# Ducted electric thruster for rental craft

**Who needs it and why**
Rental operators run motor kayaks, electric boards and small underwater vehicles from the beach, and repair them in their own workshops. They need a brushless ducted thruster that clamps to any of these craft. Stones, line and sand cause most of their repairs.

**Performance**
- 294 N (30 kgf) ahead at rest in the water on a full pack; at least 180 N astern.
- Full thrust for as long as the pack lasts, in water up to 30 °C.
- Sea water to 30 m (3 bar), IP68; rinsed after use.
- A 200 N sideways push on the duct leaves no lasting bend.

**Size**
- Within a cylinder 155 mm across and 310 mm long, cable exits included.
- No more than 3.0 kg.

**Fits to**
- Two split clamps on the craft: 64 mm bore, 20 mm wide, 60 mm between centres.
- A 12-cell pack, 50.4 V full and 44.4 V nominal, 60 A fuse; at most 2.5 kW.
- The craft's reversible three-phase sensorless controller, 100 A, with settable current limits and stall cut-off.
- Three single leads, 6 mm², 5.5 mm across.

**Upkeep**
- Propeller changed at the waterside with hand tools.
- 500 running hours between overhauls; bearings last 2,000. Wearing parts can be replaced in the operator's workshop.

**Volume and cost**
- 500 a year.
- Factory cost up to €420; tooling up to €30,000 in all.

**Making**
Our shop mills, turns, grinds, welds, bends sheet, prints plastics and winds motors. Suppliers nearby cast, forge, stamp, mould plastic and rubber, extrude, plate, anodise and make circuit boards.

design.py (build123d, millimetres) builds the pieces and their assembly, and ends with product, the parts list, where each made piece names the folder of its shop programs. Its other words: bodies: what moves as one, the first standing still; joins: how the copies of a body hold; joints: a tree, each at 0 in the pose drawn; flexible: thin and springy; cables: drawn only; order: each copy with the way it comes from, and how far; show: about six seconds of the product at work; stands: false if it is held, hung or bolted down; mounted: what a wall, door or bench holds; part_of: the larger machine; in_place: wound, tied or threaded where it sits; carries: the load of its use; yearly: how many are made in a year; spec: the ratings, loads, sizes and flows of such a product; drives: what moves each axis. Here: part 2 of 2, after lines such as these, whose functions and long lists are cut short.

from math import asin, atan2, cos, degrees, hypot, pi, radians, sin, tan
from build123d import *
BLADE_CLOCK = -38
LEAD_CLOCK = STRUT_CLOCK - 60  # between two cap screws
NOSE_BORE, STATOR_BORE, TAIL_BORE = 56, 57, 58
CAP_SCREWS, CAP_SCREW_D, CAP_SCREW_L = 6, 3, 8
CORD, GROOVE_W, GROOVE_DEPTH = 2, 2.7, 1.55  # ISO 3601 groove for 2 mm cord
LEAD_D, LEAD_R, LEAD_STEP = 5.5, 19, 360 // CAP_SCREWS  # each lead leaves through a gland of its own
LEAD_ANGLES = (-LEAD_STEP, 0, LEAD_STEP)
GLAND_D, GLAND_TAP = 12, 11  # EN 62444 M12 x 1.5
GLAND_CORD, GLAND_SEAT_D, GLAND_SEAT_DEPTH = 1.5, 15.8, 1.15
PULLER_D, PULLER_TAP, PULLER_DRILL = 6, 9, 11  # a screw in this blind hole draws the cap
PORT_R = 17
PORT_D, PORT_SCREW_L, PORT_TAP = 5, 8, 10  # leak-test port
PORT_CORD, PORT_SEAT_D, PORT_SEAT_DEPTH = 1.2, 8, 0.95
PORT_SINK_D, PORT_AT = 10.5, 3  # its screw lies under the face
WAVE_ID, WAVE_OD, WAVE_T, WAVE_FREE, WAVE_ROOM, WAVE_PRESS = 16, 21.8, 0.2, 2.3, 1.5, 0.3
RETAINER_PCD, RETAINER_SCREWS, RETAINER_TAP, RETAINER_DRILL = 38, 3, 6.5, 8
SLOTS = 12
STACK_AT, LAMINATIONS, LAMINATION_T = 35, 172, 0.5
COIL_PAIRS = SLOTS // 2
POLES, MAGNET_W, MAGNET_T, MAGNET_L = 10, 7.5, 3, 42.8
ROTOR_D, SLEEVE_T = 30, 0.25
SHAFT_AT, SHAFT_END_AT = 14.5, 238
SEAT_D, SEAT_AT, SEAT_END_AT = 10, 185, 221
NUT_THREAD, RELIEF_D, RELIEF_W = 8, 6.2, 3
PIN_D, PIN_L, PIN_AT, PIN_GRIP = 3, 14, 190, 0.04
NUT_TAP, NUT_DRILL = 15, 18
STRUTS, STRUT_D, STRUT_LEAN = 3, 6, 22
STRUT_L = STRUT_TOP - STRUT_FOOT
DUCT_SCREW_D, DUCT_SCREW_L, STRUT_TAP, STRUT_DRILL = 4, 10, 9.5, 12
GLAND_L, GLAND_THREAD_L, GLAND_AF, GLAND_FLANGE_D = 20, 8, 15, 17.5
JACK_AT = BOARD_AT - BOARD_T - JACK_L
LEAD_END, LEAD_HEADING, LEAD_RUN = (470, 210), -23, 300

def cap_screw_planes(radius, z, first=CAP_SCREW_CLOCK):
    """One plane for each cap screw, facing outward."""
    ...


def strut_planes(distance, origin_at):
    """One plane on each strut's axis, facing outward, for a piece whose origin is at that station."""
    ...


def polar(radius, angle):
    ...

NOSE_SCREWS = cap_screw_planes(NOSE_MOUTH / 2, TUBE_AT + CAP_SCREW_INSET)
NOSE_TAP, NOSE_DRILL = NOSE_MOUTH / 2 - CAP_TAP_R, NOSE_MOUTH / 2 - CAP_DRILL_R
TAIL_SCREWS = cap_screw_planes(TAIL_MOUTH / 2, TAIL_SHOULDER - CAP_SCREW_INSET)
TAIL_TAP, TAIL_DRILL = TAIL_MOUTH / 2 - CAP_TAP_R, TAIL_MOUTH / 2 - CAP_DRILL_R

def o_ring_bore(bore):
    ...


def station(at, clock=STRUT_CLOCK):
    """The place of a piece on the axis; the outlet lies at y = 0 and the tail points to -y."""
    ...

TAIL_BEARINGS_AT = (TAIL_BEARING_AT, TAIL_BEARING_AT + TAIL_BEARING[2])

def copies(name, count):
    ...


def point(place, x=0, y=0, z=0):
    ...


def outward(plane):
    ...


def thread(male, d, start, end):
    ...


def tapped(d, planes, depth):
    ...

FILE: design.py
def lead(angle, side):
    x, y = polar(LEAD_R, angle)
    aside, height = side * (LEAD_D / 2 + 0.1), LEAD_D * (0.5 if side else 1.4)
    end = Location((*LEAD_END, 0), (0, 0, LEAD_HEADING))
    way = [(point(station(at, LEAD_CLOCK), x, y), NOSE) for at in (JACK_AT, 0, -GLAND_L)]
    way += [([70 - 2 * side, 338 + 4 * side, 30 if side else 38], [0.85, 0.4, -0.35])]
    way += [(point(end, run, aside, height), [*polar(1, LEAD_HEADING), 0]) for run in (-LEAD_RUN, 0)]
    return {"d": LEAD_D, "finish": "black plastic", "through": [["housing", p, d] for p, d in way]}


def across(clock):
    return [polar(1, clock)[0], 0, polar(1, clock)[1]]


def put(names, way, travel):
    return {"put": [names] if isinstance(names, str) else names, "from": way, "travel": travel}


NOSE, TAIL = [0, 1, 0], [0, -1, 0]
STACK, LINERS, COILS = copies("Stator lamination", LAMINATIONS), copies("Slot liner", SLOTS), copies("Stator coil", COIL_PAIRS)
MAGNETS, GLANDS, SOCKETS = copies("Rotor magnet", 2 * POLES), copies("Cable gland", 3), copies("Board socket", 3)
CAP_BOLTS, RODS = copies("Cap screw", 2 * CAP_SCREWS), copies("Strut", STRUTS)
RADIAL = [outward(p) for p in cap_screw_planes(1, 0)]
LEANING = [outward(p) for p in strut_planes(0, 0)]
RATED_TORQUE, PEAK_TORQUE = 5.8, 7.2  # N m

product = {
    "name": "Ducted brushless underwater thruster, 50.4 V, 30 kgf",
    "yearly": 500,
    "pieces": {
        "Motor tube": {"folder": "motor_tube", "material": "aluminium 6061-T6", "finish": "aluminium"},
        "Nose cap": {"folder": "nose_cap", "material": "aluminium 6061-T6", "finish": "black anodised",
                     "threads": tapped(CAP_SCREW_D, NOSE_SCREWS, NOSE_TAP)
                     + [thread(False, GLAND_D, (*polar(LEAD_R, a), GLAND_SEAT_DEPTH), (*polar(LEAD_R, a), GLAND_TAP)) for a in LEAD_ANGLES]
                     + [thread(False, PORT_D, (-PORT_R, 0, PORT_AT + PORT_SEAT_DEPTH), (-PORT_R, 0, PORT_AT + PORT_TAP)),
                        thread(False, PULLER_D, (0, 0, 0), (0, 0, PULLER_TAP))]},
        "Tail cap": {"folder": "tail_cap", "material": "aluminium 6061-T6", "finish": "black anodised",
                     "threads": tapped(CAP_SCREW_D, TAIL_SCREWS, TAIL_TAP)
                     + [thread(False, CAP_SCREW_D, (*polar(RETAINER_PCD / 2, a), 0), (*polar(RETAINER_PCD / 2, a), RETAINER_TAP))
                        for a in range(0, 360, 360 // RETAINER_SCREWS)]},
        "Duct": {"folder": "duct", "material": "aluminium 6061-T6", "finish": "black anodised"},
        "Strut": {"folder": "strut", "material": "stainless steel 316", "finish": "polished stainless steel",
                  "threads": [thread(False, DUCT_SCREW_D, (0, 0, STRUT_L), (0, 0, STRUT_L - STRUT_TAP))]},
        # hard anodised in its bore, in its slot and on both end faces too, which insulates it from the stainless shaft, pin and washer
        "Propeller": {"folder": "propeller", "material": "aluminium 6061-T6", "finish": "black anodised"},
        "Bullet nut": {"folder": "bullet_nut", "material": "aluminium 6061-T6", "finish": "gloss black anodised",
                       "threads": [thread(False, NUT_THREAD, (0, 0, 0), (0, 0, NUT_TAP))]},
        "Nut tip": {"folder": "nut_tip", "material": "stainless steel 316", "finish": "stainless steel"},
        "Thrust washer": {"folder": "thrust_washer", "material": "stainless steel 316", "finish": "stainless steel"},
        # the track of all three lips is hard chromed (over 65 HRC) and polished to Ra 0.3
        "Shaft": {"folder": "shaft", "material": "stainless steel 316", "finish": "stainless steel",
                  "threads": [thread(True, NUT_THREAD, (0, 0, SEAT_END_AT + RELIEF_W), (0, 0, SHAFT_END_AT))]},
        "Rotor core": {"folder": "rotor_core", "material": "steel C45", "finish": "blackened steel"},
        "Balance ring": {"folder": "balance_ring", "material": "brass C360", "finish": "brass"},
        "Stator lamination": {"folder": "stator_lamination", "material": "electrical steel M400-50A", "finish": "steel"},
        "End insulator": {"folder": "end_insulator", "material": "PA6-GF30", "finish": "#e8e2d0 plastic"},
        "Slot liner": {"folder": "slot_liner", "material": "PET", "finish": "white plastic"},
        "Connection board": {"folder": "connection_board", "material": "FR4", "finish": "green plastic"},
        "Bearing retainer": {"folder": "bearing_retainer", "material": "aluminium 6061-T6", "finish": "aluminium"},
        "Seal retainer": {"folder": "seal_retainer", "material": "aluminium 6061-T6", "finish": "aluminium"},
        "Grease ring": {"folder": "grease_ring", "material": "aluminium 6061-T6", "finish": "aluminium"},
        # the wire is bought and wound on its teeth; the turns are drawn as one solid
        "Stator coil": {"bought": "enamelled copper winding wire 0.85 mm, class H, two in hand, 2 x 11 turns", "material": "copper", "finish": "copper", "grams": 44},
        # cast under vacuum round a mandrel; the resin between the turns isn't drawn
        "Stator potting": {"bought": "heat-conducting epoxy potting resin, 1 W/mK, class H", "material": "epoxy resin", "finish": "black plastic", "grams": 70},
        # the rows are magnetised outward and inward by turns, and listed as one part
        "Rotor magnet": {"bought": f"NdFeB N42SH bread-loaf magnet {MAGNET_L} x {MAGNET_W} x {MAGNET_T}, nickel plated", "material": "steel", "finish": "nickel", "grams": 6.8},
        "Magnet sleeve": {"bought": f"aramid banding tape in epoxy, wound {SLEEVE_T} thick", "material": "aramid fibre", "finish": "#c9b458 plastic", "grams": 3},
        "Nose bearing inner ring": {"bought": "BEARING 608"},
        "Nose bearing outer ring": {"bought": "BEARING 608"},
        "Tail bearing inner ring": {"bought": "BEARING 6001"},
        "Tail bearing outer ring": {"bought": "BEARING 6001"},
        "Wave washer": {"bought": f"wave spring washer {WAVE_ID} x {WAVE_OD} x {WAVE_T}, {WAVE_FREE} high when free, for bearing 608",
                        "material": "spring steel", "finish": "steel", "grams": 0.3, "flexible": True},
        "Circlip": {"bought": "circlip DIN 471 12 x 1", "material": "spring steel", "finish": "blackened steel", "grams": 0.5, "flexible": True},
        "Shaft seal": {"bought": "rotary lip seal 12 x 22 x 6, pressure type for 5 bar, NBR, stainless spring", "material": "rubber NBR", "finish": "black rubber", "grams": 3},
        "Excluder seal": {"bought": "springless lip seal 12 x 16 x 3, rubber cased, NBR", "material": "rubber NBR", "finish": "black rubber", "grams": 0.5},
        "Seal grease": {"bought": "waterproof marine grease NLGI 2, between the seals", "material": "grease", "finish": "blue plastic", "grams": 0.8},
        "Neck grease": {"bought": "waterproof marine grease NLGI 2, behind the excluder", "material": "grease", "finish": "blue plastic", "grams": 0.8},
        "Nose O-ring": {"bought": f"ORING {o_ring_bore(NOSE_BORE)}x{CORD}", "material": "rubber FKM"},
        "Tail O-ring": {"bought": f"ORING {o_ring_bore(TAIL_BORE)}x{CORD}", "material": "rubber FKM"},
        "Port O-ring": {"bought": f"ORING {PORT_D}x{PORT_CORD}", "material": "rubber FKM"},
        "Gland O-ring": {"bought": f"ORING {GLAND_D}x{GLAND_CORD}", "material": "rubber FKM"},
        "Cap screw": {"bought": f"ISO10642 M{CAP_SCREW_D}x{CAP_SCREW_L}", "material": "stainless steel 316", "finish": "stainless steel"},
        "Retainer screw": {"bought": f"ISO10642 M{CAP_SCREW_D}x{CAP_SCREW_L}", "material": "stainless steel 316", "finish": "stainless steel"},
        "Duct screw": {"bought": f"ISO4762 M{DUCT_SCREW_D}x{DUCT_SCREW_L}", "material": "stainless steel 316", "finish": "stainless steel"},
        "Port screw": {"bought": f"ISO7380 M{PORT_D}x{PORT_SCREW_L}", "material": "stainless steel 316", "finish": "stainless steel"},
        "Drive pin": {"bought": f"centre-grooved pin ISO 8742 {PIN_D} x {PIN_L}, A4", "material": "stainless steel 316", "finish": "stainless steel", "grams": 0.8},
        "Cable gland": {"bought": "compression cable gland M12 x 1.5 with strain relief, anodised aluminium, for 5 to 6 mm, IP68 to 10 bar",
                        "material": "aluminium", "finish": "black anodised", "grams": 9, "threads": [thread(True, GLAND_D, (0, 0, 0), (0, 0, -GLAND_THREAD_L))]},
        "Board socket": {"bought": "crimp socket for 6 mm2 wire, for boards, tinned, 70 A", "material": "copper", "finish": "nickel", "grams": 1.3},
    },
    "bodies": {
        "housing": ["Motor tube-1"],
        "rotor": ["Shaft-1", "Rotor core-1", *copies("Balance ring", 2), *MAGNETS, "Magnet sleeve-1", "Nose bearing inner ring-1",
                  *copies("Tail bearing inner ring", 2), "Circlip-1", "Thrust washer-1", "Drive pin-1", "Propeller-1", "Bullet nut-1", "Nut tip-1"],
    },
    "joins": [
        *[[a, b, "glue"] for a, b in zip(STACK, STACK[1:])],  # bonding varnish
        *[[sheet, "Motor tube-1", "glue"] for sheet in STACK],
        ["End insulator-1", STACK[0], "glue"], ["End insulator-2", STACK[-1], "glue"],
        # the resin bonds each liner to both of its coils and to the stack
        *[[liner, COILS[k // 2], "glue"] for k, liner in enumerate(LINERS)],
        *[["Stator potting-1", c, "glue"] for c in COILS],
        *[[c, "Connection board-1", "solder"] for c in COILS],
        *[[j, "Connection board-1", "solder"] for j in SOCKETS],
        *[[s, "Tail cap-1", "press"] for s in (*copies("Shaft seal", 2), "Excluder seal-1")],  # their rubber is 0.2 over the size drawn
        *[[rod, "Tail cap-1", "press"] for rod in RODS],  # into the warmed cap; the tight fit keeps the water out of the socket
        ["Drive pin-1", "Shaft-1", "press"],
        ["Rotor core-1", "Shaft-1", "press"],
        *[[m, "Rotor core-1", "glue"] for m in MAGNETS + copies("Balance ring", 2)],
        *[["Magnet sleeve-1", r, "glue"] for r in copies("Balance ring", 2)],
        *[[r, "Shaft-1", "press"] for r in ("Nose bearing inner ring-1", *copies("Tail bearing inner ring", 2))],
        ["Nut tip-1", "Bullet nut-1", "press"],
        # medium thread locker, which hand tools undo, fills and seals the bare threads; the pin drives the propeller both ways, and the nut only clamps it
        ["Bullet nut-1", "Shaft-1", "glue"],
        *[[s, "Nose cap-1", "glue"] for s in CAP_BOLTS[:CAP_SCREWS]],
        *[[s, "Tail cap-1", "glue"] for s in (*CAP_BOLTS[CAP_SCREWS:], *copies("Retainer screw", RETAINER_SCREWS))],
        *[[s, rod, "glue"] for s, rod in zip(copies("Duct screw", STRUTS), RODS)],
    ],
    "joints": [{"name": "propeller", "type": "hinge", "on": "housing", "moves": "rotor", "at": point(station(TAIL_BEARINGS_AT[1])), "axis": NOSE}],
    # Direct drive, 108 rpm per volt. At rest in the water 30 kgf take 4.9 to 5.8 N m at 2,800 to 3,150 rpm;
    # the top speed, 3,900 rpm, is reached only under way, when the propeller runs light.
    # In water the pack's current limit holds it there: 2.5 kW leave about 5 N m at that speed.
    "drives": [{"joint": "propeller", "by": [STACK[LAMINATIONS // 4], MAGNETS[0]], "rated": RATED_TORQUE, "peak": PEAK_TORQUE, "speed": 23400, "brake": False}],
    # Supply: the craft's 12-cell pack, 50.4 V, 50 A, through its 60 A fuse, main switch and lanyard stop, which cut the drive,
    # to its reversible sensorless 100 A controller. The thruster has no other rail, and no brake, encoder or sensor.
    # The controller guards the winding: it limits the phase current to 64 A, allows 83 A for 20 s, and cuts off a stalled rotor.
    # It also limits the pack's current to 50 A, which holds a full pack to 2.5 kW and spares the fuse.
    # Motor: phases U, V and W come through three 6 mm2 PUR leads, each sealed and gripped by its gland in the nose cap,
    # unbroken to the crimp sockets on the connection board.
    # The board's planes feed the two pairs of coils of each phase in parallel and join their other ends in the star point.
    # The leads' far ends go to the controller's terminals
    "cables": [lead(angle, side) for angle, side in zip(LEAD_ANGLES, (1, -1, 0))],
    "order": [
        {"group": "stator", "steps": [
            {"put": [STACK[0]]},
            *[put(sheet, TAIL, 5) for sheet in STACK[1:]],
            put(LINERS, TAIL, 100),
            put("End insulator-1", NOSE, 10),
            put("End insulator-2", TAIL, 10),
            *[{"put": [c], "in_place": "wound"} for c in COILS],
            {"put": ["Stator potting-1"], "in_place": "poured"},
            # the sockets are crimped to the leads and soldered first
            {"group": "board", "steps": [{"put": ["Connection board-1"]}, put(SOCKETS, NOSE, 10)]},
            put("@board", NOSE, 10)]},
        {"group": "rotor", "steps": [
            {"put": ["Shaft-1"]},
            put("Rotor core-1", NOSE, 110),
            put("Balance ring-2", TAIL, 130),
            put("Balance ring-1", NOSE, 30),
            *[put(m, across(360 / POLES * k), 20) for k, m in enumerate(MAGNETS)],  # onto their flats, between the rings
            {"put": ["Magnet sleeve-1"], "in_place": "wound"},
            put("Bearing retainer-1", TAIL, 120),
            *[put([f"Tail bearing inner ring-{k}", f"Tail bearing outer ring-{k}"], TAIL, 115) for k in (1, 2)],
            put("Circlip-1", TAIL, 100),
            put(["Nose bearing inner ring-1", "Nose bearing outer ring-1"], NOSE, 15)]},
        {"group": "tail", "steps": [
            {"put": ["Tail cap-1"]},
            *[put(rod, way, 20) for rod, way in zip(RODS, LEANING)],
            put("Shaft seal-2", NOSE, 40),
            put("Grease ring-1", NOSE, 35),
            {"put": ["Seal grease-1"], "in_place": "poured"},
            put("Shaft seal-1", NOSE, 30),
            put("Seal retainer-1", NOSE, 25),
            *[put(r, NOSE, 30) for r in copies("Tail O-ring", 2)[::-1]],
            put("@rotor", NOSE, 115),
            put(copies("Retainer screw", RETAINER_SCREWS), NOSE, 125),
            {"put": ["Neck grease-1"], "in_place": "poured"},
            put("Excluder seal-1", TAIL, 65)]},
        {"group": "nose", "steps": [
            {"put": ["Nose cap-1"]},
            *[put(r, TAIL, 15) for r in copies("Nose O-ring", 2)],
            put("Wave washer-1", TAIL, 15)]},
        {"put": ["Motor tube-1"]},
        put("@stator", TAIL, 145),  # leads first; they show at the nose end, and are set between the screw holes before the adhesive cures
        put("@nose", NOSE, 25),  # slides along the leads, which clock it and bend to suit
        *[put(s, way, 12) for s, way in zip(CAP_BOLTS[:CAP_SCREWS], RADIAL)],
        put(copies("Gland O-ring", 3), NOSE, 8),
        *[put(GLANDS[k], NOSE, 15) for k in (1, 0, 2)],  # along the leads; each is made tight before the next, so the spanner has room
        put("@tail", TAIL, 150),
        *[put(s, way, 12) for s, way in zip(CAP_BOLTS[CAP_SCREWS:], RADIAL)],
        put("Port O-ring-1", NOSE, 8),
        put("Port screw-1", NOSE, 15),
        put("Thrust washer-1", TAIL, 60),
        put("Drive pin-1", across(BLADE_CLOCK), 20),
        put("Propeller-1", TAIL, 55),
        {"group": "nut", "steps": [{"put": ["Bullet nut-1"]}, put("Nut tip-1", TAIL, 8)]},
        put("@nut", TAIL, 20),
        put("Duct-1", TAIL, 85),
        *[put(s, way, 15) for s, way in zip(copies("Duct screw", STRUTS), LEANING)],
    ],
    "show": [{"move": {"propeller": 360}, "seconds": 1.2}, {"move": {"propeller": 1800}, "seconds": 2.6, "steady": True},
             {"move": {"propeller": 1080}, "seconds": 2.2}],
    "stands": False,
    "mounted": ["Motor tube-1"],  # in the craft's clamps
    "part_of": "kayak, surfboard or underwater vehicle",
    # 30 kgf of thrust; the duct's small share is put on the propeller too
    "carries": [{"on": ["Propeller-1"], "newtons": 294, "way": NOSE}],
    "spec": {
        "grams": 2500,
        "volts": 50.4,
        "watts": 2500,
        "ip": 68,
        "loads": [{"joint": "propeller", "newton_metres": PEAK_TORQUE},
                  {"on": "Duct-1", "newtons": 200, "way": [1, 0, 0]},  # a hand's push
                  {"in": "Motor tube-1", "bar": 3}],  # 30 m of water, which presses from outside
    },
}
